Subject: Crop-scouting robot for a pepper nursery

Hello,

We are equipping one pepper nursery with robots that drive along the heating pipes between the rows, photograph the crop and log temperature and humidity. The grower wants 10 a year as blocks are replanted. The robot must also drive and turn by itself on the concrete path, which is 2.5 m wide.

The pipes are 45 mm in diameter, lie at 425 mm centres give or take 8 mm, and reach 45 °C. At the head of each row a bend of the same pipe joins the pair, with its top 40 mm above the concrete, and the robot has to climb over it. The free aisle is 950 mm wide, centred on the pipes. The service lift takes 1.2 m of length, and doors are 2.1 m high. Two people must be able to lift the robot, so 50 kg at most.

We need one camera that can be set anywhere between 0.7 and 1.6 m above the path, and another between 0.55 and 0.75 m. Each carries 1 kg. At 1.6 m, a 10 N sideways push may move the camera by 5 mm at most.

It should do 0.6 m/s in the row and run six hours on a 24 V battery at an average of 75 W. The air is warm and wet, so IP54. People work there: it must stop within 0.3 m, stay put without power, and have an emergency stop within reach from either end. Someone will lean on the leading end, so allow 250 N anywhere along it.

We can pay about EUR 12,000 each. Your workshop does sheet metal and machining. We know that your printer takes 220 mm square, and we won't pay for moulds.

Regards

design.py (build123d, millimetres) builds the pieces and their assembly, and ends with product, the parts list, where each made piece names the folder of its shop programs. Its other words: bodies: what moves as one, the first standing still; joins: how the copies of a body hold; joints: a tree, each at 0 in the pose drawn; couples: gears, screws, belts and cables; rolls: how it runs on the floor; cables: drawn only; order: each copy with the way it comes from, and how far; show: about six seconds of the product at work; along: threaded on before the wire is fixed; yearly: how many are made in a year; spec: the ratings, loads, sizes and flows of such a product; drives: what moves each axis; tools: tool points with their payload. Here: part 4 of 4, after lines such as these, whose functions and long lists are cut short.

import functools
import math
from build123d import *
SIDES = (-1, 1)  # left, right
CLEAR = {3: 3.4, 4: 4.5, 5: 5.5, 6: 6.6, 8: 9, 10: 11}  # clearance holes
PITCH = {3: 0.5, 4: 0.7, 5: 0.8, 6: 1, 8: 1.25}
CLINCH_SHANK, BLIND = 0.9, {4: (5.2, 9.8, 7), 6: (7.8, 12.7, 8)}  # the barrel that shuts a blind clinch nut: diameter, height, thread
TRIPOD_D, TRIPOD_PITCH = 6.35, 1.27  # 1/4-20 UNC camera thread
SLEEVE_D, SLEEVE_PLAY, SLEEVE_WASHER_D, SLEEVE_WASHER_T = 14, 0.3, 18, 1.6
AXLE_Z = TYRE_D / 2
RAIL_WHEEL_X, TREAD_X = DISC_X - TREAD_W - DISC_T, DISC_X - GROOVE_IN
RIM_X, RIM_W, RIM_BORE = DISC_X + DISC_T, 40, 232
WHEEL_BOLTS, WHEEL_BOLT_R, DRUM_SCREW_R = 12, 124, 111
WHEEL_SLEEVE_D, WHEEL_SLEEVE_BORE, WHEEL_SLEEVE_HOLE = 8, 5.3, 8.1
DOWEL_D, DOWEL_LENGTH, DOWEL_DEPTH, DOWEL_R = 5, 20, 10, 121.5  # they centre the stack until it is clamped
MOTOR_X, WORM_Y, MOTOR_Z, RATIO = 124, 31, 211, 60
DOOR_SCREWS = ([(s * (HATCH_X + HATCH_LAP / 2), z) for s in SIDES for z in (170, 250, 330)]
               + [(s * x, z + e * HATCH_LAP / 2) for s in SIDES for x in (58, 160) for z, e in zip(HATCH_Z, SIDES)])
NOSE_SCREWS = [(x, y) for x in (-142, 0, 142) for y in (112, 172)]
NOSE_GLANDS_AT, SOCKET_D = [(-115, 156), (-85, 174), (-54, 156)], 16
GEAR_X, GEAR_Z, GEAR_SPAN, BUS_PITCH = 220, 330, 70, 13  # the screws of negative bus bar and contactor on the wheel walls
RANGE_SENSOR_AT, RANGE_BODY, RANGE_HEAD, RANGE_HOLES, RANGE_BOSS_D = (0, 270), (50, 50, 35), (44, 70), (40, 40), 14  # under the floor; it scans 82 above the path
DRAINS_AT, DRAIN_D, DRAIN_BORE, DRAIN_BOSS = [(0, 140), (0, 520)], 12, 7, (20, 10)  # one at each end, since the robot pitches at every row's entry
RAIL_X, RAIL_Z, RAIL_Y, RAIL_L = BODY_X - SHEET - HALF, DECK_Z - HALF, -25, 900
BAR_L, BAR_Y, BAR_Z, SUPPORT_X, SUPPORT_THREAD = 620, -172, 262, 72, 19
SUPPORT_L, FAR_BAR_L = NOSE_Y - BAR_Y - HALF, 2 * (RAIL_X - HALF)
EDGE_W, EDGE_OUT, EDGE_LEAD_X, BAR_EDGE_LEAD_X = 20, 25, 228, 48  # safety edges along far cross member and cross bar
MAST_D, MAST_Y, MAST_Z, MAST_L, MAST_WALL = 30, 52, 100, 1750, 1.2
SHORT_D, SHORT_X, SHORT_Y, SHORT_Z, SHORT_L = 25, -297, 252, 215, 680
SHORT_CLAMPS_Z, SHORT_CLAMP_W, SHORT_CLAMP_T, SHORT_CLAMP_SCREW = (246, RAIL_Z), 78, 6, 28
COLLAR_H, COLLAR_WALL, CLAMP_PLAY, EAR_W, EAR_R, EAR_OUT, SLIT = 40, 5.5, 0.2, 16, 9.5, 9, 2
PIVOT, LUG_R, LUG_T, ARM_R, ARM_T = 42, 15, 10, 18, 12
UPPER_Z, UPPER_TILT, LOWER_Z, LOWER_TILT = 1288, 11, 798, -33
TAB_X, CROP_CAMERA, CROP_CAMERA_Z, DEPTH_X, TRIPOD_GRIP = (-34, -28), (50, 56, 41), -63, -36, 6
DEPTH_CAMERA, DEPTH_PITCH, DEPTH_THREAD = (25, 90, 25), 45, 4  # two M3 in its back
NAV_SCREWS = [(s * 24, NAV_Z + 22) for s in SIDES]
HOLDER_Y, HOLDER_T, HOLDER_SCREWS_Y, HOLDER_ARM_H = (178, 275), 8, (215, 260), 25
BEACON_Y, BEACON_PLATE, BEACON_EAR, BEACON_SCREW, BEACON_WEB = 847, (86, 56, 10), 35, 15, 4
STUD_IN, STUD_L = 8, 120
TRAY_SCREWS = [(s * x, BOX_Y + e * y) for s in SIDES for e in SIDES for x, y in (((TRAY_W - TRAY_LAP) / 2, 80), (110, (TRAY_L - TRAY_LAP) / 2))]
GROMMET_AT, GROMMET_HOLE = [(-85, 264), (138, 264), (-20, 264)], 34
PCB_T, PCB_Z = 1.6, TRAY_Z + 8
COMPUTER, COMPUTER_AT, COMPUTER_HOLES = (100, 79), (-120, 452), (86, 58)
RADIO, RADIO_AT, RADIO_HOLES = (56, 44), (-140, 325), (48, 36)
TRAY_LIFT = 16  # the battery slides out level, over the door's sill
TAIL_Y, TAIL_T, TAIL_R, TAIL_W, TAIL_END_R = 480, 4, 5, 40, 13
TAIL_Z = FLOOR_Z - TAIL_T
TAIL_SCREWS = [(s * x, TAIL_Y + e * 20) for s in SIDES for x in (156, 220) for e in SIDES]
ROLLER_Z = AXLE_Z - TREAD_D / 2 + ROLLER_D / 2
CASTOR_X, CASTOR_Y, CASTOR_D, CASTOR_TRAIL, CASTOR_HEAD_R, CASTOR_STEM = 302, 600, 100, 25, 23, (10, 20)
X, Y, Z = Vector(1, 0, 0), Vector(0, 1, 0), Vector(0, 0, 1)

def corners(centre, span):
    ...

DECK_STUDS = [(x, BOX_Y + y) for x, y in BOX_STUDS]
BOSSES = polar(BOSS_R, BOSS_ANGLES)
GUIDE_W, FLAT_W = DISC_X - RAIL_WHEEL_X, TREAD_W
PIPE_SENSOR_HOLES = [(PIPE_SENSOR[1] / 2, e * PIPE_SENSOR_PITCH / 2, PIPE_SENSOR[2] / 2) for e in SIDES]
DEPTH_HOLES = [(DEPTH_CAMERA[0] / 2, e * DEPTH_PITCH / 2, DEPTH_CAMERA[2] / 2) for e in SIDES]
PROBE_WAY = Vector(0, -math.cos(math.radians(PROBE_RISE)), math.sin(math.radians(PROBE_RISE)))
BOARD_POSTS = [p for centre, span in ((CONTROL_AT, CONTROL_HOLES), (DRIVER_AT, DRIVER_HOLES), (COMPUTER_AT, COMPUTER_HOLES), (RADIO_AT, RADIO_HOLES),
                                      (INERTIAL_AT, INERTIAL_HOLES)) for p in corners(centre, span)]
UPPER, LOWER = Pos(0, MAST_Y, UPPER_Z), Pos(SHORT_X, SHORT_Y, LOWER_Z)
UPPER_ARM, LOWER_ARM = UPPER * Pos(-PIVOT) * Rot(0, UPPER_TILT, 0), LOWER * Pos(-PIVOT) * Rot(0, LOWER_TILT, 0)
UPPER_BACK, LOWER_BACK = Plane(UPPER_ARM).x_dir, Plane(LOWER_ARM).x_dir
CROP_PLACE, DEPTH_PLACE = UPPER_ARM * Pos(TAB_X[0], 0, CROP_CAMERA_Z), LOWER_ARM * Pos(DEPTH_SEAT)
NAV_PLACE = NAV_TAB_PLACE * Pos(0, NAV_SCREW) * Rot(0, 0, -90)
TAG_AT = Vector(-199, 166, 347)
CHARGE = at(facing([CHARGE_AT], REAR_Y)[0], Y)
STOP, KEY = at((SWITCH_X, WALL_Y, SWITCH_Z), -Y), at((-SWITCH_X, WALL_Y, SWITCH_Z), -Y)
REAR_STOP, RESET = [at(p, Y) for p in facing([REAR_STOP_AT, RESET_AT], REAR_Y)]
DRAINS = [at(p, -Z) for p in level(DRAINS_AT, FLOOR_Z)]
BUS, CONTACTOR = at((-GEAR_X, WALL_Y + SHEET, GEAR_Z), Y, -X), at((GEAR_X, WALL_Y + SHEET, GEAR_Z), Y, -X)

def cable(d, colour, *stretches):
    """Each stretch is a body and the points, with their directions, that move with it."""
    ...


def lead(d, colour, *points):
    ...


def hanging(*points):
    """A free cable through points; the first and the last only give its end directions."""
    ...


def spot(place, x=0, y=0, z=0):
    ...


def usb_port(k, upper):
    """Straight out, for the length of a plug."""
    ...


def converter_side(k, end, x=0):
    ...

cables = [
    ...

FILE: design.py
    lead(4, "black", converter_side(0, -1, 14), converter_side(0, -1, 14) - Y * 15, (COMPUTER_AT[0] + 27, 395, PCB_Z + 7), (COMPUTER_AT[0] + 27, COMPUTER_AT[1] - COMPUTER[1] / 2, PCB_Z + 7)),
    lead(3, "red", converter_side(1, 1), converter_side(1, 1) + Y * 16, (-180, 508, 450), (-180, 364, 450), (RADIO_AT[0] - 3, 364, PCB_Z + 5), (RADIO_AT[0] - 3, RADIO_AT[1] + 22, PCB_Z + 5)),
    lead(3, "black", (RADIO_AT[0] + 3, RADIO_AT[1] + 22, PCB_Z + 5), (RADIO_AT[0] + 3, 353, PCB_Z + 5), *usb_port(0, 1)),
    # the thread of the key's tag
    cable(1, "black", ("key", hanging(spot(KEY, 0, 0, 16), spot(KEY, 4, -2, 16), TAG_AT + Vector(2, 0, 16))), ("frame", hanging(TAG_AT + Z * 10, TAG_AT + Z * 3, TAG_AT))),
]


# ---------------------------------------------------------------- product
def n(name, first, last=None):
    return [f"{name}-{k}" for k in range(first, (last or first) + 1)]


def of(side, name, count=1):
    """The copies on one side; the left ones come first."""
    return n(name, (side > 0) * count + 1, (side > 0) * count + count)


def put(names, way=None, travel=40, **more):
    names = [names] if isinstance(names, str) else names
    return {"put": names, **({"from": [round(v, 4) for v in way], "travel": travel} if way else {}), **more}


def group(name, *steps):
    return {"group": name, "steps": list(steps)}


def made(name, material, finish, **more):
    return {name: {"folder": name.lower().replace(" ", "_"), "material": material, "finish": finish, **more}}


def bought(name, finish, material, grams, *threads, **more):
    return {"bought": name, "finish": finish, "material": material, "grams": grams, **({"threads": list(threads)} if threads else {}), **more}


def standard(name, finish="stainless steel", **more):
    return {"bought": name, "finish": finish, **({"material": "stainless steel 304"} if finish == "stainless steel" else {}), **more}


def thread(male, d, pitch, start, end):
    return {"male": male, "d": d, "pitch": pitch, "from": list(start), "to": list(end)}


def spigot(d, length, pitch=1.5):
    return thread(True, d, pitch, (0, 0, 0), (0, 0, -length))


def lock_nut(d, pitch=1.5, finish="black plastic"):
    return bought(f"panel lock nut M{d} x {pitch}", finish, "PA6", 2, thread(False, d, pitch, (0, 0, 0), (0, 0, 5)))


def hand(side):
    return "left" if side < 0 else "right"


def way_of(place):
    return Plane(place).z_dir


SHEET_ALLOY, BAR_ALLOY, PROFILE_ALLOY, ACETAL = "aluminium 5052-H32", "aluminium 6061-T6", "aluminium 6063-T6", "acetal (POM)"
BODY_GREY, BOX_GREY, BLACK, PRINT_BLACK, BROWN = "#77746e paint", "#4d525a plastic", "black anodised", "#202226 plastic", "#8c5a38 plastic"
GEARMOTOR = "worm gearbox motor 24 V brushed, 85 W peak output, 60:1, 53 rpm, 9 Nm, self-locking, with lip seal and Hall encoder, IP54"
CASTOR = "swivel castor 100 mm with M10 stem, 125 high, 25 trail, 60 kg"
STOP_UNIT, KEY_UNIT = "emergency stop switch 22 mm, latching, normally closed, 24 V 6 A, IP65", "key switch 19 mm, 24 V 6 A, IP65"
RESET_UNIT = "push button switch 22 mm, momentary, normally open, 24 V 6 A, IP65"
AXLE_BEARING, ROLLER_BEARING = [f"stainless ball bearing {size}-2RS, sealed both sides and greased for life" for size in (6004, 6001)]
VISION, CROP_UNIT = "single-board vision computer 12 V 25 W with heat spreader", "USB colour camera 5 V 2 W, IP65"
SLOT_NUT = bought("slot nut M6 for 8 mm slot", "zinc steel", "mild steel S235", 9, thread(False, 6, 1, (0, 0, -0.4), (0, 0, -7.5)))
PANEL_SOCKET = ("black plastic", "PA6", 20, spigot(SOCKET_D, 16))
BOX_SEGMENTS = ["Box front left", "Box front", "Box front right", "Box rear right", "Box rear", "Box rear left"]


def gear_housing(side):
    return bought(GEARMOTOR, "#96928a paint", "aluminium A380", 340, *[thread(False, 6, 1, (u, v * side, 0), (u, v * side, -15)) for u, v in BOSSES])


def wall_unit(name, finish, grams):
    return bought(name, finish, "PBT-GF30 V0", grams, *[thread(False, 4, 0.7, (s * GEAR_SPAN / 2, 0, 0), (s * GEAR_SPAN / 2, 0, 8)) for s in SIDES])


def tripod_screw(inches, length):
    return bought(f"socket cap screw 1/4-20 UNC x {inches}", "stainless steel", "stainless steel 304", 5, spigot(TRIPOD_D, length, TRIPOD_PITCH))


pieces = {
    **made("Tub", SHEET_ALLOY, BODY_GREY), **made("Hood", SHEET_ALLOY, BODY_GREY), **made("Cheek", SHEET_ALLOY, BODY_GREY),
    **made("Rail trough", SHEET_ALLOY, BODY_GREY), **made("Battery stop", SHEET_ALLOY, "aluminium"), **made("Sensor bracket", SHEET_ALLOY, "aluminium"),
    **made("Mast backing", SHEET_ALLOY, BODY_GREY), **made("Battery door", SHEET_ALLOY, BODY_GREY), **made("Nose plate", SHEET_ALLOY, "aluminium"),
    **made("Battery tray", SHEET_ALLOY, "aluminium"), **made("Battery strap", SHEET_ALLOY, "aluminium"),
    **made("Left tail bracket", SHEET_ALLOY, "aluminium"), **made("Right tail bracket", SHEET_ALLOY, "aluminium"),
    **made("Nav bracket", SHEET_ALLOY, "aluminium"), **made("Board plate", SHEET_ALLOY, "aluminium"), **made("Lid", SHEET_ALLOY, "aluminium"),
    **{name: made(name, "foam", "black rubber")[name] for name in ("Gasket", "Nose gasket", "Door gasket", "Battery pad")},  # closed-cell EPDM
    **made("Left drive plate", BAR_ALLOY, "aluminium"), **made("Right drive plate", BAR_ALLOY, "aluminium"), **made("Bearing housing", BAR_ALLOY, "aluminium"),
    **made("Axle", "stainless steel 420", "stainless steel"), **made("Coupling", "stainless steel 420", "stainless steel"),  # bar sold quenched and tempered
    **made("Coupling disc", "phosphor bronze", "bronze"),
    **made("Inner spacer", "stainless steel 303", "stainless steel"), **made("Hub spacer", "stainless steel 303", "stainless steel"),
    **made("Outer spacer", BAR_ALLOY, "aluminium"), **made("End washer", "stainless steel 303", "stainless steel"), **made("Hub", BAR_ALLOY, "aluminium"),
    **made("Wheel disc", SHEET_ALLOY, "aluminium"), **made("Inner disc", SHEET_ALLOY, "aluminium"), **made("Clamp ring", SHEET_ALLOY, "aluminium"),
    **made("Outer ring", SHEET_ALLOY, "aluminium"), **made("Guide wheel", "HDPE", "black plastic"), **made("Flat wheel", "HDPE", "black plastic"),
    **made("Guide tread", "TPU", BROWN), **made("Flat tread", "TPU", BROWN),  # polyurethane, 92 Shore A
    **made("Rim", "HDPE", "black plastic"), **made("Drum", "HDPE", "black plastic"),
    **made("Guide roller", ACETAL, BROWN), **made("Flat roller", ACETAL, BROWN), **made("Stub axle", "stainless steel 303", "stainless steel"),
    **made("Side rail", PROFILE_ALLOY, BLACK), **made("Cross bar", PROFILE_ALLOY, BLACK), **made("Bar support", PROFILE_ALLOY, BLACK),

    **made("Far cross member", PROFILE_ALLOY, BLACK), **made("Corner angle", PROFILE_ALLOY, "aluminium"),
    **made("Tall mast", "stainless steel 304", "steel"), **made("Short mast", "stainless steel 304", "steel"),
    **made("Mast clamp", BAR_ALLOY, BLACK), **made("Short mast clamp", "PA12", PRINT_BLACK),
    **made("Upper collar", "PA12", PRINT_BLACK), **made("Lower collar", "PA12", PRINT_BLACK), **made("Upper arm", "PA12", PRINT_BLACK), **made("Lower arm", "PA12", PRINT_BLACK),
    **made("Antenna holder", "PA12", PRINT_BLACK), **made("Probe holder", "PA12", PRINT_BLACK), **made("Beacon plate", "PETG", PRINT_BLACK),
    **made("Camera tab", "PA12", PRINT_BLACK), **made("Depth tab", "PA12", PRINT_BLACK),
    **{name: made(name, "PETG", BOX_GREY)[name] for name in BOX_SEGMENTS},
    **made("Control board", "FR4", "green plastic"),
    # gearmotor
    "Left gear housing": gear_housing(-1), "Right gear housing": gear_housing(1),
    "Gear cover": bought(GEARMOTOR, "#96928a paint", "aluminium A380", 28), "Worm wheel": bought(GEARMOTOR, "bronze", "phosphor bronze", 190),
    "Armature": bought(GEARMOTOR, "copper", "steel C45", 620), "Armature bearing": bought(GEARMOTOR, "steel", "bearing steel 100Cr6", 12),
    "Front shield": bought(GEARMOTOR, "aluminium", "aluminium A380", 70), "Motor can": bought(GEARMOTOR, "#141518 paint", "steel DC01", 480),
    "Field magnet": bought(GEARMOTOR, "dark grey plastic", "ferrite", 130), "Brush shield": bought(GEARMOTOR, "aluminium", "aluminium A380", 60),
    "Brush": bought(GEARMOTOR, "black plastic", "graphite", 2), "Encoder board": bought(GEARMOTOR, "green plastic", "FR4", 6),
    "Motor cap": bought(GEARMOTOR, "#26282b plastic", "PA6", 25), "Cap lid": bought(GEARMOTOR, "aluminium", SHEET_ALLOY, 15),
    # running gear
    "Tyre": bought("solid rubber tyre 320 x 50 for a 280 rim", "#4c4d4c rubber", "rubber NR", 960),
    "Castor head": bought(CASTOR, "zinc steel", "steel DC01", 90, thread(True, CASTOR_STEM[0], 1.5, (0, 0, 0), (0, 0, CASTOR_STEM[1]))),
    "Castor fork": bought(CASTOR, "zinc steel", "steel DC01", 170),
    "Castor wheel": bought(CASTOR, "grey rubber", "PP", 130),
    **{name: bought(bearing, "stainless steel", "stainless steel 440C", grams) for name, bearing, grams in (
        ("Axle bearing inner", AXLE_BEARING, 24), ("Axle bearing outer", AXLE_BEARING, 45), ("Roller bearing inner", ROLLER_BEARING, 7), ("Roller bearing outer", ROLLER_BEARING, 15))},
    "Housing circlip": bought("circlip DIN 472 42 x 1.75", "stainless steel", "stainless spring steel 301", 6, flexible=True),
    "Stub circlip": bought("circlip DIN 471 12 x 1", "stainless steel", "stainless spring steel 301", 0.6, flexible=True),
    "Motor key": bought("parallel key DIN 6885 A 5 x 5 x 25", "steel", "steel C45", 4.7),
    "Hub key": bought("parallel key DIN 6885 A 6 x 6 x 20", "steel", "steel C45", 5),
    # electrics
    "Battery": bought("LiFePO4 battery 24 V 20 Ah with protection board, thermistor, handle and keyed socket", "#24456e plastic", "ABS", 4800),
    "Battery plug": bought("keyed two-pole battery plug 50 A, touch-safe", "#c42a36 plastic", "PC", 25),
    "Fuse block": bought("fuse block 32 V with blade fuses 25 A, 10 A and 5 A", "black plastic", "PBT-GF30 V0", 100),
    "Bus bar": wall_unit("five-way bus bar 48 V 100 A, with M4 inserts", "black plastic", 55),
    "Contactor": wall_unit("DC changeover contactor 24 V 50 A, coil 24 V 3 W, with M4 inserts", "black plastic", 190),
    "Brake resistor": bought("aluminium-clad brake resistor 0.47 ohm 50 W", "#b8973f anodised", PROFILE_ALLOY, 32),
    "Stop switch": bought(STOP_UNIT, "black plastic", "PA6", 35, spigot(22, 12, 1)), "Stop button": bought(STOP_UNIT, "#c42a36 plastic", "PA6", 10),
    "Reset switch": bought(RESET_UNIT, "black plastic", "PA6", 25, spigot(22, 12, 1)), "Reset button": bought(RESET_UNIT, "#2f62c4 plastic", "PA6", 3),
    "Key switch": bought(KEY_UNIT, "black plastic", "zinc", 35, spigot(19, 14, 1)), "Switch key": bought(KEY_UNIT, "black plastic", "brass C360", 8),
    "Key tag": bought("key tag", "#3f62b5 plastic", "ABS", 3),
    "Motor plug": bought("2 + 4 pin panel socket M16 with keyed elbow plug, 24 V 25 A, IP67", *PANEL_SOCKET),
    **{name: bought("split cable gland M16 x 1.5, which passes a USB-C plug", "black plastic", "PA6", 8, spigot(SOCKET_D, 10)) for name in ("Nose gland", "Nav gland")},
    **{name: bought("slit seal for M16 gland", "black rubber", "rubber NBR", 0.5) for name in ("Nose gland seal", "Nav gland seal")},
    "Nose gland plug": bought("blanking plug for M16 gland", "black rubber", "rubber NBR", 0.6),
    "Charge socket": bought("two-pin charge socket M16 with cap, 30 V 10 A, IP67", *PANEL_SOCKET),
    "Motor driver": bought("two-channel brushed motor driver board 24 V, 10 A, with a 15 A limit, a current output and a 7.5 A fuse for each motor", "#7a1f2b plastic", "FR4", 80),
    "Computer": bought(VISION, "#1d4a2c plastic", "FR4", 95), "Computer cooler": bought(VISION, BLACK, PROFILE_ALLOY, 57),
    "Radio": bought("Wi-Fi and 868 MHz radio module 5 V 3 W", "#1f3f8a plastic", "FR4", 20),
    "Inertial unit": bought("inertial sensor module 5 V", "#1f3f8a plastic", "FR4", 4),
    "Computer converter": bought("potted DC-DC converter 24 V to 12 V 5 A", "aluminium", "aluminium A380", 75),
    "Radio converter": bought("potted DC-DC converter 24 V to 5 V 3 A", "aluminium", "aluminium A380", 70),
    "Crop camera": bought(CROP_UNIT, "#2a2c33 plastic", "ABS", 130, thread(False, TRIPOD_D, TRIPOD_PITCH, (0, 0, 0), (-9, 0, 0))),
    "Crop lens": bought(CROP_UNIT, "#10141c plastic", "glass", 4),
    "Camera plug": bought("moulded plug of a USB-C lead", "#2f62c4 plastic", "PVC", 3),
    "Pipe sensor": bought("miniature time-of-flight laser sensor, 50 to 800 mm, 24 V 0.6 W, IP67", "black plastic", "ABS", 10,
                          *[thread(False, 3, PITCH[3], (x, y, z), (-x, y, z)) for x, y, z in PIPE_SENSOR_HOLES]),
    "Range sensor": bought("laser range scanner, 270 degrees, 5 m, with outputs for a stop field and a warning field, 24 V 3.6 W, IP65", "black plastic", "PC", 130,
                           *[thread(False, 3, PITCH[3], (x, y, 0), (x, y, -8)) for x, y in corners((0, 0), RANGE_HOLES)]),
    "Safety edge": bought(f"safety edge {EDGE_W} x {EDGE_OUT} x {FAR_BAR_L:g} for an 8 mm slot, with normally closed contacts, 24 V 0.5 A, IP65", "black rubber", "rubber EPDM", 160),
    "Bar safety edge": bought(f"safety edge {EDGE_W} x {EDGE_OUT} x {BAR_L} for an 8 mm slot, with normally closed contacts, 24 V 0.5 A, IP65", "black rubber", "rubber EPDM", 207),
    "Sense resistor": bought("metal film resistor 100k 0.25 W", "#6f9bc4 plastic", "ceramic", 0.3),
    "Depth camera": bought("USB depth camera 5 V 3 W", "#2a2c33 plastic", "ABS", 75, thread(False, TRIPOD_D, TRIPOD_PITCH, (0, 0, 0), (0, 0, 9)),
                           *[thread(False, 3, PITCH[3], (x, y, z), (x - DEPTH_THREAD, y, z)) for x, y, z in DEPTH_HOLES]),
    "Antenna": bought("two-band stud antenna M16, IP67", "white plastic", "ASA", 60, spigot(SOCKET_D, 15)),
    "Climate probe": bought("temperature and humidity sensor 5 V, M16, IP65", "white plastic", "ASA", 55, spigot(SOCKET_D, 15)),
    "Beacon": bought("positioning beacon 5 V 1 W", "#2a2c33 plastic", "ABS", 55),
    # fittings
    "Large gland": bought("cable gland M20 x 1.5, IP68", "#d9dcdc plastic", "PA6", 9, spigot(20, 10)),
    **{name: bought(f"seal for M12 gland, {d} mm lead", "black rubber", "rubber NBR", 0.2) for name, d in (("Small gland seal", 4), ("Far gland seal", 3), ("Pipe gland seal", 3), ("Edge gland seal", 3))},
    "Pipe gland": bought("cable gland M12 x 1.5, IP68", "black plastic", "PA6", 4, spigot(12, 10)),
    "Large gland seal": bought("seal for M20 gland", "black rubber", "rubber NBR", 1),
    "Large gland plug": bought("blanking plug for M20 gland", "black rubber", "rubber NBR", 1),
    "Small gland": bought("cable gland M12 x 1.5, IP68", "#c5cbd0 plastic", "PA6", 4, spigot(12, 10)),
    "Small gland plug": bought("blanking plug for M12 gland", "black rubber", "rubber NBR", 0.3),
    "Vent": bought("membrane vent M12 x 1.5, IP68", "black plastic", "PA6", 3, spigot(12, 10)),
    "Drain": bought("drain plug M12 x 1.5 with a labyrinth, IP66", "black plastic", "PA6", 3, spigot(12, 10)),
    "Drain boss": bought("aluminium weld boss M12 x 1.5, 20 x 10", BODY_GREY, BAR_ALLOY, 5.5, thread(False, DRAIN_D, 1.5, (0, 0, 0), (0, 0, DRAIN_BOSS[1]))),
    "Pipe gland nut": lock_nut(12), "Nav gland nut": lock_nut(16),
    "Large gland nut": lock_nut(20, finish="#d9dcdc plastic"), "Small gland nut": lock_nut(12, finish="#d9dcdc plastic"),
    "Pod nut": lock_nut(16), "Motor plug nut": lock_nut(16), "Socket nut": lock_nut(16), "Stop nut": lock_nut(22, 1), "Key switch nut": lock_nut(19, 1),
    "Deck grommet": bought("rubber grommet for a 34 mm hole", "black rubber", "rubber EPDM", 3),
    "Tall mast cap": bought("ribbed tube plug 30 mm", "light grey plastic", "TPE", 3), "Short mast cap": bought("ribbed tube plug 25 mm", "light grey plastic", "TPE", 2),
    "End cap": bought("end cap for 30 x 30 profile", "black plastic", "TPE", 3), "Tie block": bought("cable tie block for 8 mm slot", "black plastic", "PA6", 3),
    **{name: bought(f"aluminium spacer {bore} x {d} x {length}", "aluminium", BAR_ALLOY, round(2.7e-3 * math.pi / 4 * (d * d - bore * bore) * length, 1))
       for bore, d, lengths in ((CLEAR[6], SLEEVE_D, {"Clamp sleeve": SHORT_CLAMP_T, "Holder sleeve": HOLDER_T, "Beacon sleeve": BEACON_WEB}),
                                (WHEEL_SLEEVE_BORE, WHEEL_SLEEVE_D, {"Guide sleeve": GUIDE_W, "Flat sleeve": FLAT_W, "Rim sleeve": RIM_W})) for name, length in lengths.items()},
    **{name: bought("large washer ISO 7093 M6", "stainless steel", "stainless steel 304", 2.8) for name in ("Clamp washer", "Holder washer", "Beacon washer")},
    **{name: bought("spacer 4.3 x 7 x 2", "stainless steel", "stainless steel 304", 0.4) for name in ("Nose spacer", "Door spacer")},
    "End lock washer": bought("wedge-locking washer pair M8", "stainless steel", "stainless steel 316", 1),
    "Friction washer": bought("rubber washer 5.3 x 28 x 1.2", "black rubber", "rubber NBR", 1),
    **{name: SLOT_NUT for name in ("Cross slot nut", "Angle slot nut", "Side slot nut", "Top slot nut", "Bar slot nut", "Gusset slot nut", "Sensor slot nut")},
    "Gusset": bought("die-cast corner bracket 58 x 58 x 28 for 30 x 30 profile", "black paint", "aluminium A380", 48),
    "Camera screw": tripod_screw("1/2", 12.7), "Nav camera screw": tripod_screw("3/8", 9.5),
    "Bar screw": standard("ISO4762 M6x8", "blackened steel"), "Beacon screw": standard("ISO4762 M4x10", "blackened steel"),
    "Beacon insert": standard("INSERT M4x8", "brass"),
    **{name: bought(f"blind self-clinching nut M{d}", "stainless steel", "stainless steel 303", grams, thread(False, d, PITCH[d], (0, 0, -CLINCH_SHANK), (0, 0, BLIND[d][2])))
       for d, grams, names in ((6, 3.8, ("Floor nut", "Side nut", "Cheek nut", "Backing nut")), (4, 1.4, ("Deck nut", "Rear nut"))) for name in names},
    **{name: standard(size) for size, names in {
        "CLINCH M3": ["Converter nut"], "CLINCH M4": ["Board plate nut"], "STANDOFF M3x8": ["Board standoff"], f"STANDOFF M5x{TRAY_LIFT}": ["Floor standoff"],
        f"STANDOFF M4x{TRAY_LIFT}": ["Fuse standoff"], "STUD M5x16": ["Strap stud"], f"ROD M4x{STUD_L}": ["Box stud"],
        "ISO10642 M6x20": ["Gearmotor screw"], "ISO10642 M6x16": ["Drive plate screw"], f"ISO2338 {DOWEL_D}x{DOWEL_LENGTH}": ["Dowel"],
        "ISO4762 M6x16": ["Housing screw", "Hub screw", "Stub screw"], "ISO4762 M6x12": ["Bar stud"], "ISO4762 M8x20": ["Support screw"],
        "ISO4762 M5x110": ["Wheel bolt"], "ISO4762 M5x25": ["Pinch screw", "Tab bolt"], "ISO4762 M5x35": ["Pivot screw", "Depth tab bolt"],
        "ISO7380 M8x20": ["End screw"], "ISO7380 M6x10": ["Rail screw", "Sensor bracket screw"], "ISO7380 M6x12": ["Tail screw", "Angle screw", "Gusset slot screw", "Beacon plate screw"],
        "ISO7380 M6x16": ["Gusset wall screw", "Short clamp screw", "Holder screw"], "ISO7380 M6x20": ["Mast clamp screw"],
        "ISO4026 M4x4": ["Coupling screw"], "ISO7380 M4x30": ["Drum screw"], "ISO7380 M4x16": ["Fuse block screw"], "ISO7380 M4x10": ["Wall screw", "Resistor screw", "Nose plate screw", "Door screw"],
        "ISO7380 M4x8": ["Nav bracket screw", "Board plate screw", "Blanking screw"], "ISO7380 M3x6": ["Board screw", "Converter screw", "Tyre screw", "Depth camera screw"],
        "ISO7380 M3x8": ["Pipe sensor screw", "Range sensor screw"], "ISO7040 M10": ["Castor nut"], "ISO7089 M10": ["Castor washer"],
        "ISO7040 M5": ["Wheel nut", "Pinch nut", "Pivot nut", "Strap nut", "Tab nut", "Depth tab nut"], "ISO7380 M5x10": ["Tray screw"],
        "ISO4032 M4": ["Foot nut", "Box nut", "Lid nut", "Blanking nut"], "ISO4032 M6": ["Bar stud nut"],
        "DIN315 M5": ["Wing nut"], "DIN137 M5": ["Wing nut washer"], "ISO7089 M5": ["Pivot washer", "Pivot nut washer", "Wheel washer"]}.items() for name in names},
}

RAIL_WHEELS = {-1: "Guide wheel-1", 1: "Flat wheel-1"}
TREADS = {-1: "Guide tread-1", 1: "Flat tread-1"}
UNDER_NUTS = {-1: n("Wheel washer", 1, WHEEL_BOLTS), 1: ["Clamp ring-1"]}
WHEEL_SLEEVES = {-1: n("Guide sleeve", 1, WHEEL_BOLTS), 1: n("Flat sleeve", 1, WHEEL_BOLTS)}
TYRE_PINS = {-1: [], 1: n("Tyre screw", 1, WHEEL_BOLTS)}
ROLLERS = {-1: "Guide roller-1", 1: "Flat roller-1"}
WHEEL_PARTS = {"Worm wheel": 1, "Motor key": 1, "Coupling": 1, "Coupling screw": 1, "Coupling disc": 1, "Axle": 1, "Axle bearing inner": 2, "Inner spacer": 1, "Hub spacer": 1,
               "Hub key": 1, "Hub": 1, "Wheel disc": 1, "Hub screw": 6, "Dowel": 2, "Rim": 1, "Tyre": 1, "Outer ring": 1, "Wheel bolt": WHEEL_BOLTS, "Wheel nut": WHEEL_BOLTS, "Drum": 1,
               "Rim sleeve": WHEEL_BOLTS, "Inner disc": 1, "Drum screw": WHEEL_BOLTS, "End washer": 1, "End lock washer": 1, "End screw": 1}
MOTOR_PARTS = {"Gear cover": 1, "Worm wheel": 1, "Armature": 1, "Armature bearing": 2, "Front shield": 1, "Motor can": 1, "Field magnet": 2, "Brush shield": 1, "Brush": 2,
               "Encoder board": 1, "Motor cap": 1, "Cap lid": 1}

bodies, joints, couples, drives, joins = {"frame": ["Tub-1"]}, [], [], [], []
for s in SIDES:
    side = hand(s)
    bodies |= {f"{side} wheel": [RAIL_WHEELS[s], TREADS[s], *UNDER_NUTS[s], *WHEEL_SLEEVES[s], *TYRE_PINS[s]] + [c for name, count in WHEEL_PARTS.items() for c in of(s, name, count)],
               f"{side} rotor": of(s, "Armature"), f"{side} tail roller": [ROLLERS[s], *of(s, "Roller bearing outer", 2)],
               f"{side} fork": of(s, "Castor fork"), f"{side} castor wheel": of(s, "Castor wheel")}
    joints += [
        {"name": f"{side} drive", "type": "hinge", "on": "frame", "moves": f"{side} wheel", "at": [s * TREAD_X, 0, AXLE_Z], "axis": [1, 0, 0]},
        {"name": f"{side} armature", "type": "hinge", "on": "frame", "moves": f"{side} rotor", "at": [s * MOTOR_X, WORM_Y, MOTOR_Z], "axis": [0, 0, 1]},
        {"name": f"{side} roller", "type": "hinge", "on": "frame", "moves": f"{side} tail roller", "at": [s * TREAD_X, TAIL_Y, ROLLER_Z], "axis": [1, 0, 0]},
        {"name": f"{side} swivel", "type": "hinge", "on": "frame", "moves": f"{side} fork", "at": [s * CASTOR_X, CASTOR_Y, TAIL_Z - 10], "axis": [0, 0, 1]},
        {"name": f"{side} castor", "type": "hinge", "on": f"{side} fork", "moves": f"{side} castor wheel", "at": [s * CASTOR_X, CASTOR_Y - CASTOR_TRAIL, CASTOR_D / 2], "axis": [1, 0, 0]}]
    couples.append({"follows": f"{side} armature", "drive": f"{side} drive", "ratio": RATIO, "between": of(s, "Armature") + of(s, "Worm wheel"), "unit": True})
    drives.append({"joint": f"{side} drive", "by": of(s, "Motor can") + of(s, "Armature"), "rated": 9, "peak": 29, "speed": 53 * 6})
    joins += [[*of(s, name), other, "weld"] for name in ("Cheek", "Rail trough") for other in ("Tub-1", "Hood-1")]  # TIG
    joins += [[c, *of(s, holder), "press"] for name, count, holder in (("Cheek nut", 4, "Cheek"), ("Axle bearing inner", 2, "Axle"), ("Axle bearing outer", 2, "Bearing housing"),
              ("Dowel", 2, "Wheel disc"), ("Tyre", 1, "Rim")) for c in of(s, name, count)]
    joins += [[c, ROLLERS[s], "press"] for c in of(s, "Roller bearing outer", 2)] + [[TREADS[s], RAIL_WHEELS[s], "press"]]
    joins += [[*of(s, "Housing circlip"), *of(s, "Bearing housing"), "snap"], [*of(s, "Stub circlip"), *of(s, "Stub axle"), "snap"]]

for k, (level_name, place, mast, travel, tilt, camera) in enumerate((
        ("upper", UPPER, "Tall mast-1", (-797, MAST_Z + MAST_L - UPPER_Z - COLLAR_H / 2), (-38 - UPPER_TILT, 71 - UPPER_TILT),
         ["Crop camera-1", "Crop lens-1", "Camera plug-1", "Camera screw-1", "Camera tab-1", "Tab bolt-1", "Tab nut-1"]),
        ("lower", LOWER, "Short mast-1", (RAIL_Z + COLLAR_H - LOWER_Z, SHORT_Z + SHORT_L - LOWER_Z - COLLAR_H / 2), (-85 - LOWER_TILT, 44 - LOWER_TILT),
         ["Depth camera-1", *n("Depth camera screw", 1, 2), "Depth tab-1", "Depth tab bolt-1", "Depth tab nut-1"])), 1):
    collar, arm = f"{level_name.title()} collar-1", f"{level_name.title()} arm-1"
    bodies |= {f"{level_name} collar": [collar, f"Pinch screw-{k + 4}", f"Pinch nut-{k + 4}",
                                        *[f"{name}-{k}" for name in ("Friction washer", "Pivot washer", "Pivot screw", "Pivot nut washer", "Pivot nut")]],
               f"{level_name} camera": [arm, *camera]}
    joints += [
        {"name": f"{level_name} clamp", "type": "turn-slide", "on": "frame", "moves": f"{level_name} collar", "at": list(place.position), "axis": [0, 0, 1],
         "range": {"slide": list(travel), "turn": [-180, 180]}, "comes_out": True, "holds_by": [collar, mast]},
        {"name": f"{level_name} tilt", "type": "hinge", "on": f"{level_name} collar", "moves": f"{level_name} camera", "at": list(spot(place, -PIVOT)), "axis": [0, 1, 0],
         "range": list(tilt), "holds_by": [f"Friction washer-{k}", arm]}]

for name, place, button, switch in (("stop", STOP, "Stop button-1", "Stop switch-1"), ("rear stop", REAR_STOP, "Stop button-2", "Stop switch-2"),
                                    ("reset", RESET, "Reset button-1", "Reset switch-1")):
    bodies[f"{name} button"] = [button]
    joints.append({"name": name, "type": "slide", "on": "frame", "moves": f"{name} button", "at": list(place.position), "axis": list(-way_of(place)), "range": [0, 4],
                   "holds_by": [button, switch]})
bodies["key"] = ["Switch key-1"]
joints.append({"name": "main switch", "type": "hinge", "on": "frame", "moves": "key", "at": list(KEY.position), "axis": [0, 1, 0], "range": [-90, 0],
               "holds_by": ["Switch key-1", "Key switch-1"]})

DECK_NUTS, REAR_NUTS = len(DECK_STUDS + NOSE_SCREWS), len(DOOR_SCREWS + NAV_SCREWS)
joins += [["Hood-1", "Tub-1", "weld"], ["Mast backing-1", "Hood-1", "weld"]]  # TIG; the outer seams are closed, the backing is stitched
joins += [[c, "Tub-1", "weld"] for c in n("Drain boss", 1, len(DRAINS))]  # under the floor, so that nothing stands above it
joins += [["Sense resistor-1", "Motor driver-1", "solder"]]
joins += [["Nose gasket-1", "Nose plate-1", "glue"], ["Door gasket-1", "Battery door-1", "glue"], ["Battery pad-1", "Battery stop-1", "glue"]]  # self-adhesive
# Nuts, studs and standoffs are clinched into their sheets, and the two inserts are melted in
joins += [[c, holder, "press"] for name, count, holder in (
    ("Floor nut", len(TAIL_SCREWS), "Tub-1"), ("Side nut", 2, "Tub-1"), ("Floor standoff", 4, "Tub-1"), ("Fuse standoff", 4, "Tub-1"),
    ("Strap stud", 4, "Battery tray-1"), ("Backing nut", 8, "Mast backing-1"), ("Deck nut", DECK_NUTS, "Hood-1"), ("Rear nut", REAR_NUTS, "Hood-1"),
    ("Board plate nut", len(TRAY_SCREWS), "Hood-1"), ("Board standoff", len(BOARD_POSTS), "Board plate-1"), ("Converter nut", 4, "Board plate-1"), ("Beacon insert", 2, "Beacon plate-1"),
    ("Tall mast cap", 2, "Tall mast-1"), ("Short mast cap", 2, "Short mast-1")) for c in n(name, 1, count)]
joins += [[f"End cap-{k}", bar, "press"] for k, bar in enumerate(("Side rail-2", "Side rail-1", "Side rail-2", "Cross bar-1", "Cross bar-1"), 1)]
# A tie block wedges in its slot by a quarter turn
joins += [[f"Tie block-{k}", bar, "press"] for k, bar in enumerate(["Side rail-1"] * 3 + ["Side rail-2", "Bar support-2"], 1)]
joins += [["Battery plug-1", "Battery-1", "press"], ["Camera plug-1", "Crop camera-1", "press"]]  # held by their spring contacts
joins += [[c, "Tall mast-1", "clamp"] for c in n("Mast clamp", 1, 2)] + [[c, "Short mast-1", "clamp"] for c in n("Short mast clamp", 1, 2)]
joins += [[c, "Board plate-1", "snap"] for c in n("Deck grommet", 1, len(GROMMET_AT))]
joins += [[f"{a}-1", f"{b}-1", "glue"] for a, b in zip(BOX_SEGMENTS, BOX_SEGMENTS[1:] + BOX_SEGMENTS[:1])]  # epoxy
# Each gland's cap squeezes its rubber onto the cable
joins += [[c, f"Nose gland-{k}", "press"] for k, c in enumerate(["Nose gland plug-1"] + n("Nose gland seal", 1, 2), 1)]
joins += [[c, f"Large gland-{k}", "press"] for c, k in zip(n("Large gland seal", 1, 3) + ["Large gland plug-1"], (1, 2, 4, 3))]
joins += [[c, f"Small gland-{k}", "press"] for k, c in enumerate(n("Small gland plug", 1, 4) + ["Edge gland seal-1", "Small gland seal-1"] + n("Far gland seal", 1, 2), 1)]
joins += [["Nav gland seal-1", "Nav gland-1", "press"], ["Pipe gland seal-1", "Pipe gland-1", "press"]]


def from_above(name, place, off):
    """Down through the deck's opening, across, and onto its wall."""
    return put(name, path=[[0, off, 0], [-place.position.X, 0, 0], [0, 0, 150]])


def drive_steps(s):
    out, side = X * s, hand(s)
    unit = [f"{side.title()} gear housing-1"] + [c for name, count in MOTOR_PARTS.items() for c in of(s, name, count)]
    inner, outer = of(s, "Axle bearing inner", 2), of(s, "Axle bearing outer", 2)
    return [
        group(f"{side} gearmotor", put(unit), put(of(s, "Motor key"), Y, 15), put(f"{side.title()} drive plate-1", out), put(of(s, "Gearmotor screw", 3), out), put(of(s, "Coupling"), out),
              put(of(s, "Coupling screw"), Y, 15), put(of(s, "Coupling disc"), out)),
        put(f"@{side} gearmotor", out, 200), put(of(s, "Drive plate screw", 4), out),
        group(f"{side} axle", put(of(s, "Axle")), put([inner[0], outer[0]], out, 100), put(of(s, "Inner spacer"), out, 90),
              put(of(s, "Outer spacer"), out, 90), put([inner[1], outer[1]], out, 60)),
        group(f"{side} spindle", put(of(s, "Bearing housing")), put(f"@{side} axle", out, 100), put(of(s, "Housing circlip"), out), put(of(s, "Hub spacer"), out),
              put(of(s, "Hub key"), Y, 15)),
        put(f"@{side} spindle", out, 60), put(of(s, "Housing screw", 4), out),
        group(f"{side} rail wheel", put(RAIL_WHEELS[s]), put(TREADS[s], out, 60), put(WHEEL_SLEEVES[s], out, 60)),
        group(f"{side} double wheel", put(of(s, "Wheel disc")), put(of(s, "Dowel", 2), out), put(of(s, "Hub"), out), put(of(s, "Hub screw", 6), -out),
              put(f"@{side} rail wheel", -out), put(of(s, "Rim"), out), put(of(s, "Rim sleeve", WHEEL_BOLTS), out, 50), put(of(s, "Tyre"), out, 70), put(of(s, "Outer ring"), out),
              put(of(s, "Wheel bolt", WHEEL_BOLTS), out, 120), put(UNDER_NUTS[s], -out), put(of(s, "Wheel nut", WHEEL_BOLTS), -out), put(of(s, "Drum"), -out),
              put(of(s, "Inner disc"), -out), put(of(s, "Drum screw", WHEEL_BOLTS) + TYRE_PINS[s], -out, 80)),
        put(f"@{side} double wheel", out, 140), put(of(s, "End washer"), out), put(of(s, "End lock washer"), out), put(of(s, "End screw"), out)]


def tail_steps(s):
    out, side = X * s, hand(s)
    inner, outer = of(s, "Roller bearing inner", 2), of(s, "Roller bearing outer", 2)
    return [
        put(f"{side.title()} tail bracket-1", -Z), put(of(s, "Tail screw", 4), -Z, 100),
        group(f"{side} roller set", put(ROLLERS[s]), put([inner[0], outer[0]], -out), put([inner[1], outer[1]], out), put(of(s, "Stub axle"), out, 120), put(of(s, "Stub circlip"), -out)),
        put(f"@{side} roller set", -Z, 120), put(of(s, "Stub screw", 2)[0], -out), put(of(s, "Stub screw", 2)[1], out),
        put(of(s, "Castor head") + of(s, "Castor fork") + of(s, "Castor wheel"), -Z), put(of(s, "Castor washer"), Z), put(of(s, "Castor nut"), Z)]


def sensor_steps(k, name, side):
    return [group(name, put(f"Sensor bracket-{k}"), put(f"Pipe sensor-{k}", X * side), put(n("Pipe sensor screw", 2 * k - 1, 2 * k), X * -side)),
            put(f"@{name}", -Z, 10), put(f"Sensor bracket screw-{k}", -Z)]


def camera_steps(k, level_name, *head):
    return [
        group(f"{level_name} head", put(f"{level_name.title()} arm-1"), *head),
        group(f"{level_name} mount", put(f"{level_name.title()} collar-1"), put(f"Friction washer-{k}", -Y), put(f"@{level_name} head", -Y, 60), put(f"Pivot washer-{k}", -Y),
              put(f"Pivot screw-{k}", -Y), put(f"Pivot nut washer-{k}", Y), put(f"Pivot nut-{k}", Y)),
        put(f"@{level_name} mount", Z, 700), put(f"Pinch screw-{k + 4}", -Y), put(f"Pinch nut-{k + 4}", Y)]


def hatch_path(lift):
    return [[0, 0, lift], [0, 380, 0]]


# Every screw in a metal thread goes in with medium thread lock, which is not listed as a join
# Wall screws, blanking screw and bar supports are bedded in sealant; it, the standoffs' closed feet and the flat seals of switches, sockets and glands are not drawn
order = [
    # the sheets get their pressed-in fasteners, and the body is welded and coated
    put("Tub-1"), put(n("Floor nut", 1, len(TAIL_SCREWS)), Z, 10), put(n("Side nut", 1, 2), X, 10), put(n("Floor standoff", 1, 4) + n("Fuse standoff", 1, 4), -Z, 20),
    *[step for s in SIDES for step in (group(f"{hand(s)} cheek", put(of(s, "Cheek")), put(of(s, "Cheek nut", 4), X * -s, 10)), put(f"@{hand(s)} cheek", -Y, 110))],
    group("backing", put("Mast backing-1"), put(n("Backing nut", 1, 8), Y, 10)),
    group("hood", put("Hood-1"), put(n("Deck nut", 1, DECK_NUTS) + n("Board plate nut", 1, len(TRAY_SCREWS)), -Z, 10), put(n("Rear nut", 1, REAR_NUTS), -Y, 10),
          put("@backing", -Z, 300)),
    put("@hood", Z, 320), put(n("Rail trough", 1, 2), Z), put(n("Drain boss", 1, len(DRAINS)), -Z),
    # running gear
    *[step for s in SIDES for step in tail_steps(s)], *[step for s in SIDES for step in drive_steps(s)],
    # profiles
    group("left rail", put("Side rail-1"), put(n("Side slot nut", 1, 3) + n("Side slot nut", 7, 8) + n("Top slot nut", 1, 2) + n("Tie block", 1, 3) + ["Angle slot nut-3"], -Y, RAIL_L),
          put("End cap-2", Y)),
    group("right rail", put("Side rail-2"), put(n("Side slot nut", 4, 6) + n("Top slot nut", 3, 6) + ["Tie block-4", "Angle slot nut-4"], -Y, RAIL_L),
          put("End cap-1", -Y), put("End cap-3", Y)),
    *[step for s in SIDES for step in (put(f"@{hand(s)} rail", Z), put(of(s, "Rail screw", 3), X * s))],
    group("far end", put("Far cross member-1"), put(n("Cross slot nut", 3, 4) + ["Sensor slot nut-2", "Safety edge-1"], X, FAR_BAR_L),
          put(n("Corner angle", 3, 4), -Y), put(n("Angle screw", 3, 4), -Y)),
    put("@far end", Z), put("Angle screw-7", X), put("Angle screw-8", -X),
    put(n("Bar support", 1, 2), -Y), put(n("Support screw", 1, 2), Y), put(n("Gusset slot nut", 1, 4) + n("Angle slot nut", 1, 2) + ["Tie block-5"], -Y, SUPPORT_L),
    put(n("Gusset", 1, 2), -Z), put(n("Gusset wall screw", 1, 4), -Y), put(n("Gusset slot screw", 1, 4), -Z),
    group("bar", put("Cross bar-1"), put(n("Cross slot nut", 1, 2) + n("Bar slot nut", 1, 2) + ["Sensor slot nut-1", "Bar safety edge-1"], X, BAR_L), put(n("Corner angle", 1, 2), Y), put(n("Angle screw", 1, 2), Y),
          put("Bar stud nut-1", Z), put(["Bar stud-1", "Bar screw-1"], Z), put("End cap-4", -X), put("End cap-5", X)),
    put("@bar", -Y), put("Angle screw-5", -X), put("Angle screw-6", X), *sensor_steps(1, "near sensor", -1), *sensor_steps(2, "far sensor", 1),
    # switches, sockets and supply, through the open deck; bus bar and contactor go in with their leads bolted on
    from_above("Bus bar-1", BUS, 100), from_above("Contactor-1", CONTACTOR, 100), put(n("Wall screw", 1, 4), -Y),
    put(["Stop switch-1", "Stop button-1"], -Y, 60), put(["Key switch-1", "Switch key-1"], -Y, 60), put("Key tag-1", -Y),
    from_above("Stop nut-1", STOP, 100), from_above("Key switch nut-1", KEY, 100),
    put(["Stop switch-2", "Stop button-2"], Y, 60), put(["Reset switch-1", "Reset button-1"], Y, 60), put("Charge socket-1", Y),
    from_above("Stop nut-2", REAR_STOP, -60), from_above("Stop nut-3", RESET, -60), from_above("Socket nut-4", CHARGE, -60),
    put(n("Motor plug", 1, 2), -Y, 20), put(n("Motor plug nut", 1, 2), Y, 20), put("Blanking screw-1", -Y, 15), put("Blanking nut-1", Y, 15),
    put("Pipe gland-1", -Y, 20), put("Pipe gland nut-1", Y, 15), put("Pipe gland seal-1", -Y, 15),
    put(["Range sensor-1"] + n("Drain", 1, len(DRAINS)), -Z), put(n("Range sensor screw", 1, 4) + ["Brake resistor-1"], Z, 300), put("Fuse block-1", path=hatch_path(5)),
    group("tray", put("Battery tray-1"), put(n("Strap stud", 1, 4), -Z, 20), put("Battery strap-1", Z), put(n("Strap nut", 1, 2), Z)), put("@tray", path=hatch_path(5)),
    put(n("Fuse block screw", 1, 2) + n("Resistor screw", 1, 2) + n("Tray screw", 1, 4), Z, 300),
    group("nose", put("Nose plate-1"), put("Nose gasket-1", -Z), put(n("Nose spacer", 1, len(NOSE_SCREWS)), -Z), put(n("Nose gland", 1, 3), Z), put(n("Socket nut", 1, 3), -Z),
          put(["Nose gland plug-1"] + n("Nose gland seal", 1, 2), Z)),
    put("@nose", Z), put(n("Nose plate screw", 1, len(NOSE_SCREWS)), Z),
    # electronics and their box
    group("boards", put("Board plate-1"), put(n("Board standoff", 1, len(BOARD_POSTS)) + n("Converter nut", 1, 4), -Z, 15), put(n("Deck grommet", 1, len(GROMMET_AT)), Z),
          put(["Control board-1", "Motor driver-1", "Radio-1", "Inertial unit-1", "Computer converter-1", "Radio converter-1"], Z), put(["Computer-1", "Computer cooler-1"], Z),
          put("Sense resistor-1", Z), put(n("Board screw", 1, len(BOARD_POSTS)) + n("Converter screw", 1, 4), Z)),
    put("@boards", Z), put(n("Board plate screw", 1, len(TRAY_SCREWS)), Z),
    put(n("Box stud", 1, 12), Z), put(n("Foot nut", 1, 12), Z, 130), put("Gasket-1", Z, 130),
    group("box wall", put(f"{BOX_SEGMENTS[0]}-1"), *[put(f"{name}-1", Z, 100) for name in BOX_SEGMENTS[1:]],
          put(n("Large gland", 1, 4) + n("Small gland", 1, 5), -Y), put(n("Small gland", 6, 8) + ["Nav gland-1", "Vent-1"], Y),
          put(n("Large gland nut", 1, 4) + n("Small gland nut", 1, 5), Y), put(n("Small gland nut", 6, 9) + ["Nav gland nut-1"], -Y),
          put(n("Large gland seal", 1, 3) + ["Large gland plug-1"] + n("Small gland plug", 1, 4) + ["Edge gland seal-1"], -Y), put(["Small gland seal-1", "Nav gland seal-1"] + n("Far gland seal", 1, 2), Y)),
    put("@box wall", Z, 130), put(n("Box nut", 1, 12), Z), put("Gasket-2", Z), put("Lid-1", Z), put(n("Lid nut", 1, 12), Z),
    # sensors
    group("antenna", put("Antenna holder-1"), put("Antenna-1", Z), put("Pod nut-1", -Z)), group("probe", put("Probe holder-1"), put("Climate probe-1", PROBE_WAY), put("Pod nut-2", -PROBE_WAY)),
    put("@antenna", Z, 120), put("@probe", Z, 120), put(n("Holder sleeve", 1, 4), Z), put(n("Holder washer", 1, 4), Z), put(n("Holder screw", 1, 4), Z),
    group("beacon plate", put("Beacon plate-1"), put(n("Beacon insert", 1, 2), Z)), put("@beacon plate", Z), put(n("Beacon sleeve", 1, 2), Z),
    put(n("Beacon washer", 1, 2), Z), put(n("Beacon plate screw", 1, 2), Z), put("Beacon-1", Z), put(n("Beacon screw", 1, 2), Z),
    # masts
    put(n("Mast clamp", 1, 2), -Y), put(n("Mast clamp screw", 1, 4), -Y), put("Tall mast-1", Z, 320),
    put(n("Pinch screw", 1, 2), -X, 28), put(n("Pinch nut", 1, 2), X, 15),
    put(n("Short mast clamp", 1, 2), -X), put(n("Clamp sleeve", 1, 4), -X), put(n("Clamp washer", 1, 4), -X), put(n("Short clamp screw", 1, 4), -X),
    put("Short mast-1", Z, 240), put(n("Pinch screw", 3, 4), -Y), put(n("Pinch nut", 3, 4), Y),
    *camera_steps(1, "upper", put("Camera tab-1", -way_of(UPPER_ARM)), put("Tab bolt-1", -UPPER_BACK), put("Tab nut-1", UPPER_BACK),
                  put(["Crop camera-1", "Crop lens-1"], -UPPER_BACK), put("Camera screw-1", UPPER_BACK, 90)),
    *camera_steps(2, "lower", put("Depth tab-1", LOWER_BACK), put("Depth tab bolt-1", -LOWER_BACK), put("Depth tab nut-1", LOWER_BACK),
                  put("Depth camera-1", way_of(LOWER_ARM)), put(n("Depth camera screw", 1, 2), LOWER_BACK)),
    put("Camera plug-1", UPPER_BACK, 15), put(["Tall mast cap-1", "Short mast cap-1"], Z), put(["Tall mast cap-2", "Short mast cap-2"], -Z, 15),
    put("Nav bracket-1", Y), put(n("Nav bracket screw", 1, 2), Y), put("Depth camera-2", way_of(NAV_PLACE)), put("Nav camera screw-1", -way_of(NAV_PLACE), 15),
    # the battery goes in last, through the rear door
    put("Battery-1", Y, 380), group("stop bar", put("Battery stop-1"), put("Battery pad-1", -Y)), put("@stop bar", path=hatch_path(18)),

    put(n("Wing nut washer", 1, 2), path=hatch_path(18)), put(n("Wing nut", 1, 2), path=hatch_path(18)), put("Battery plug-1", Y, 220),
    group("door", put("Battery door-1"), put("Door gasket-1", -Y), put(n("Door spacer", 1, len(DOOR_SCREWS)), -Y)),
    put("@door", path=[[0, 2, 0], [0, 0, -30], [0, 80, 0]]), put(n("Door screw", 1, len(DOOR_SCREWS)), Y),
]

product = {
    "name": "Greenhouse pipe-rail crop robot",
    "yearly": 10,
    "pieces": pieces,
    "bodies": bodies,
    "joins": joins,
    "joints": joints,
    "couples": couples,
    "drives": drives,
    "rolls": {"along": [0, 1, 0], "wheels": [[f"{hand(s)} {joint}", *of(s, wheel)] for joint, wheel in (("drive", "Tyre"), ("castor", "Castor wheel")) for s in SIDES]},
    "tools": [{"on": "Crop camera-1", "at": list(spot(CROP_PLACE, -CROP_CAMERA[0] / 2)), "payload_kg": 1},
              {"on": "Depth camera-1", "at": list(spot(DEPTH_PLACE, z=DEPTH_CAMERA[2] / 2)), "payload_kg": 1}],
    "cables": cables,
    "order": order,
    "show": [{"move": {"upper clamp.slide": -150, "upper tilt": -35, "lower tilt": 45, "lower clamp.slide": -60}, "seconds": 1.2},
             {"move": {"roll": 600}, "seconds": 1.8},
             {"move": {"upper clamp.slide": 0, "upper tilt": 0, "lower tilt": 0, "lower clamp.slide": 0}, "seconds": 1.2},
             {"move": {"roll": 1200}, "seconds": 1.8}],
    "spec": {"size": [None, None, MAST_Z + MAST_L + 3], "grams": 36000, "volts": 24, "watts": 75, "ip": 54, "run_hours": 6,
             "loads": [{"joint": "left drive", "newton_metres": 29}, {"on": "Cross bar-1", "newtons": 250}, {"on": "Crop camera-1", "newtons": 10}]},
}
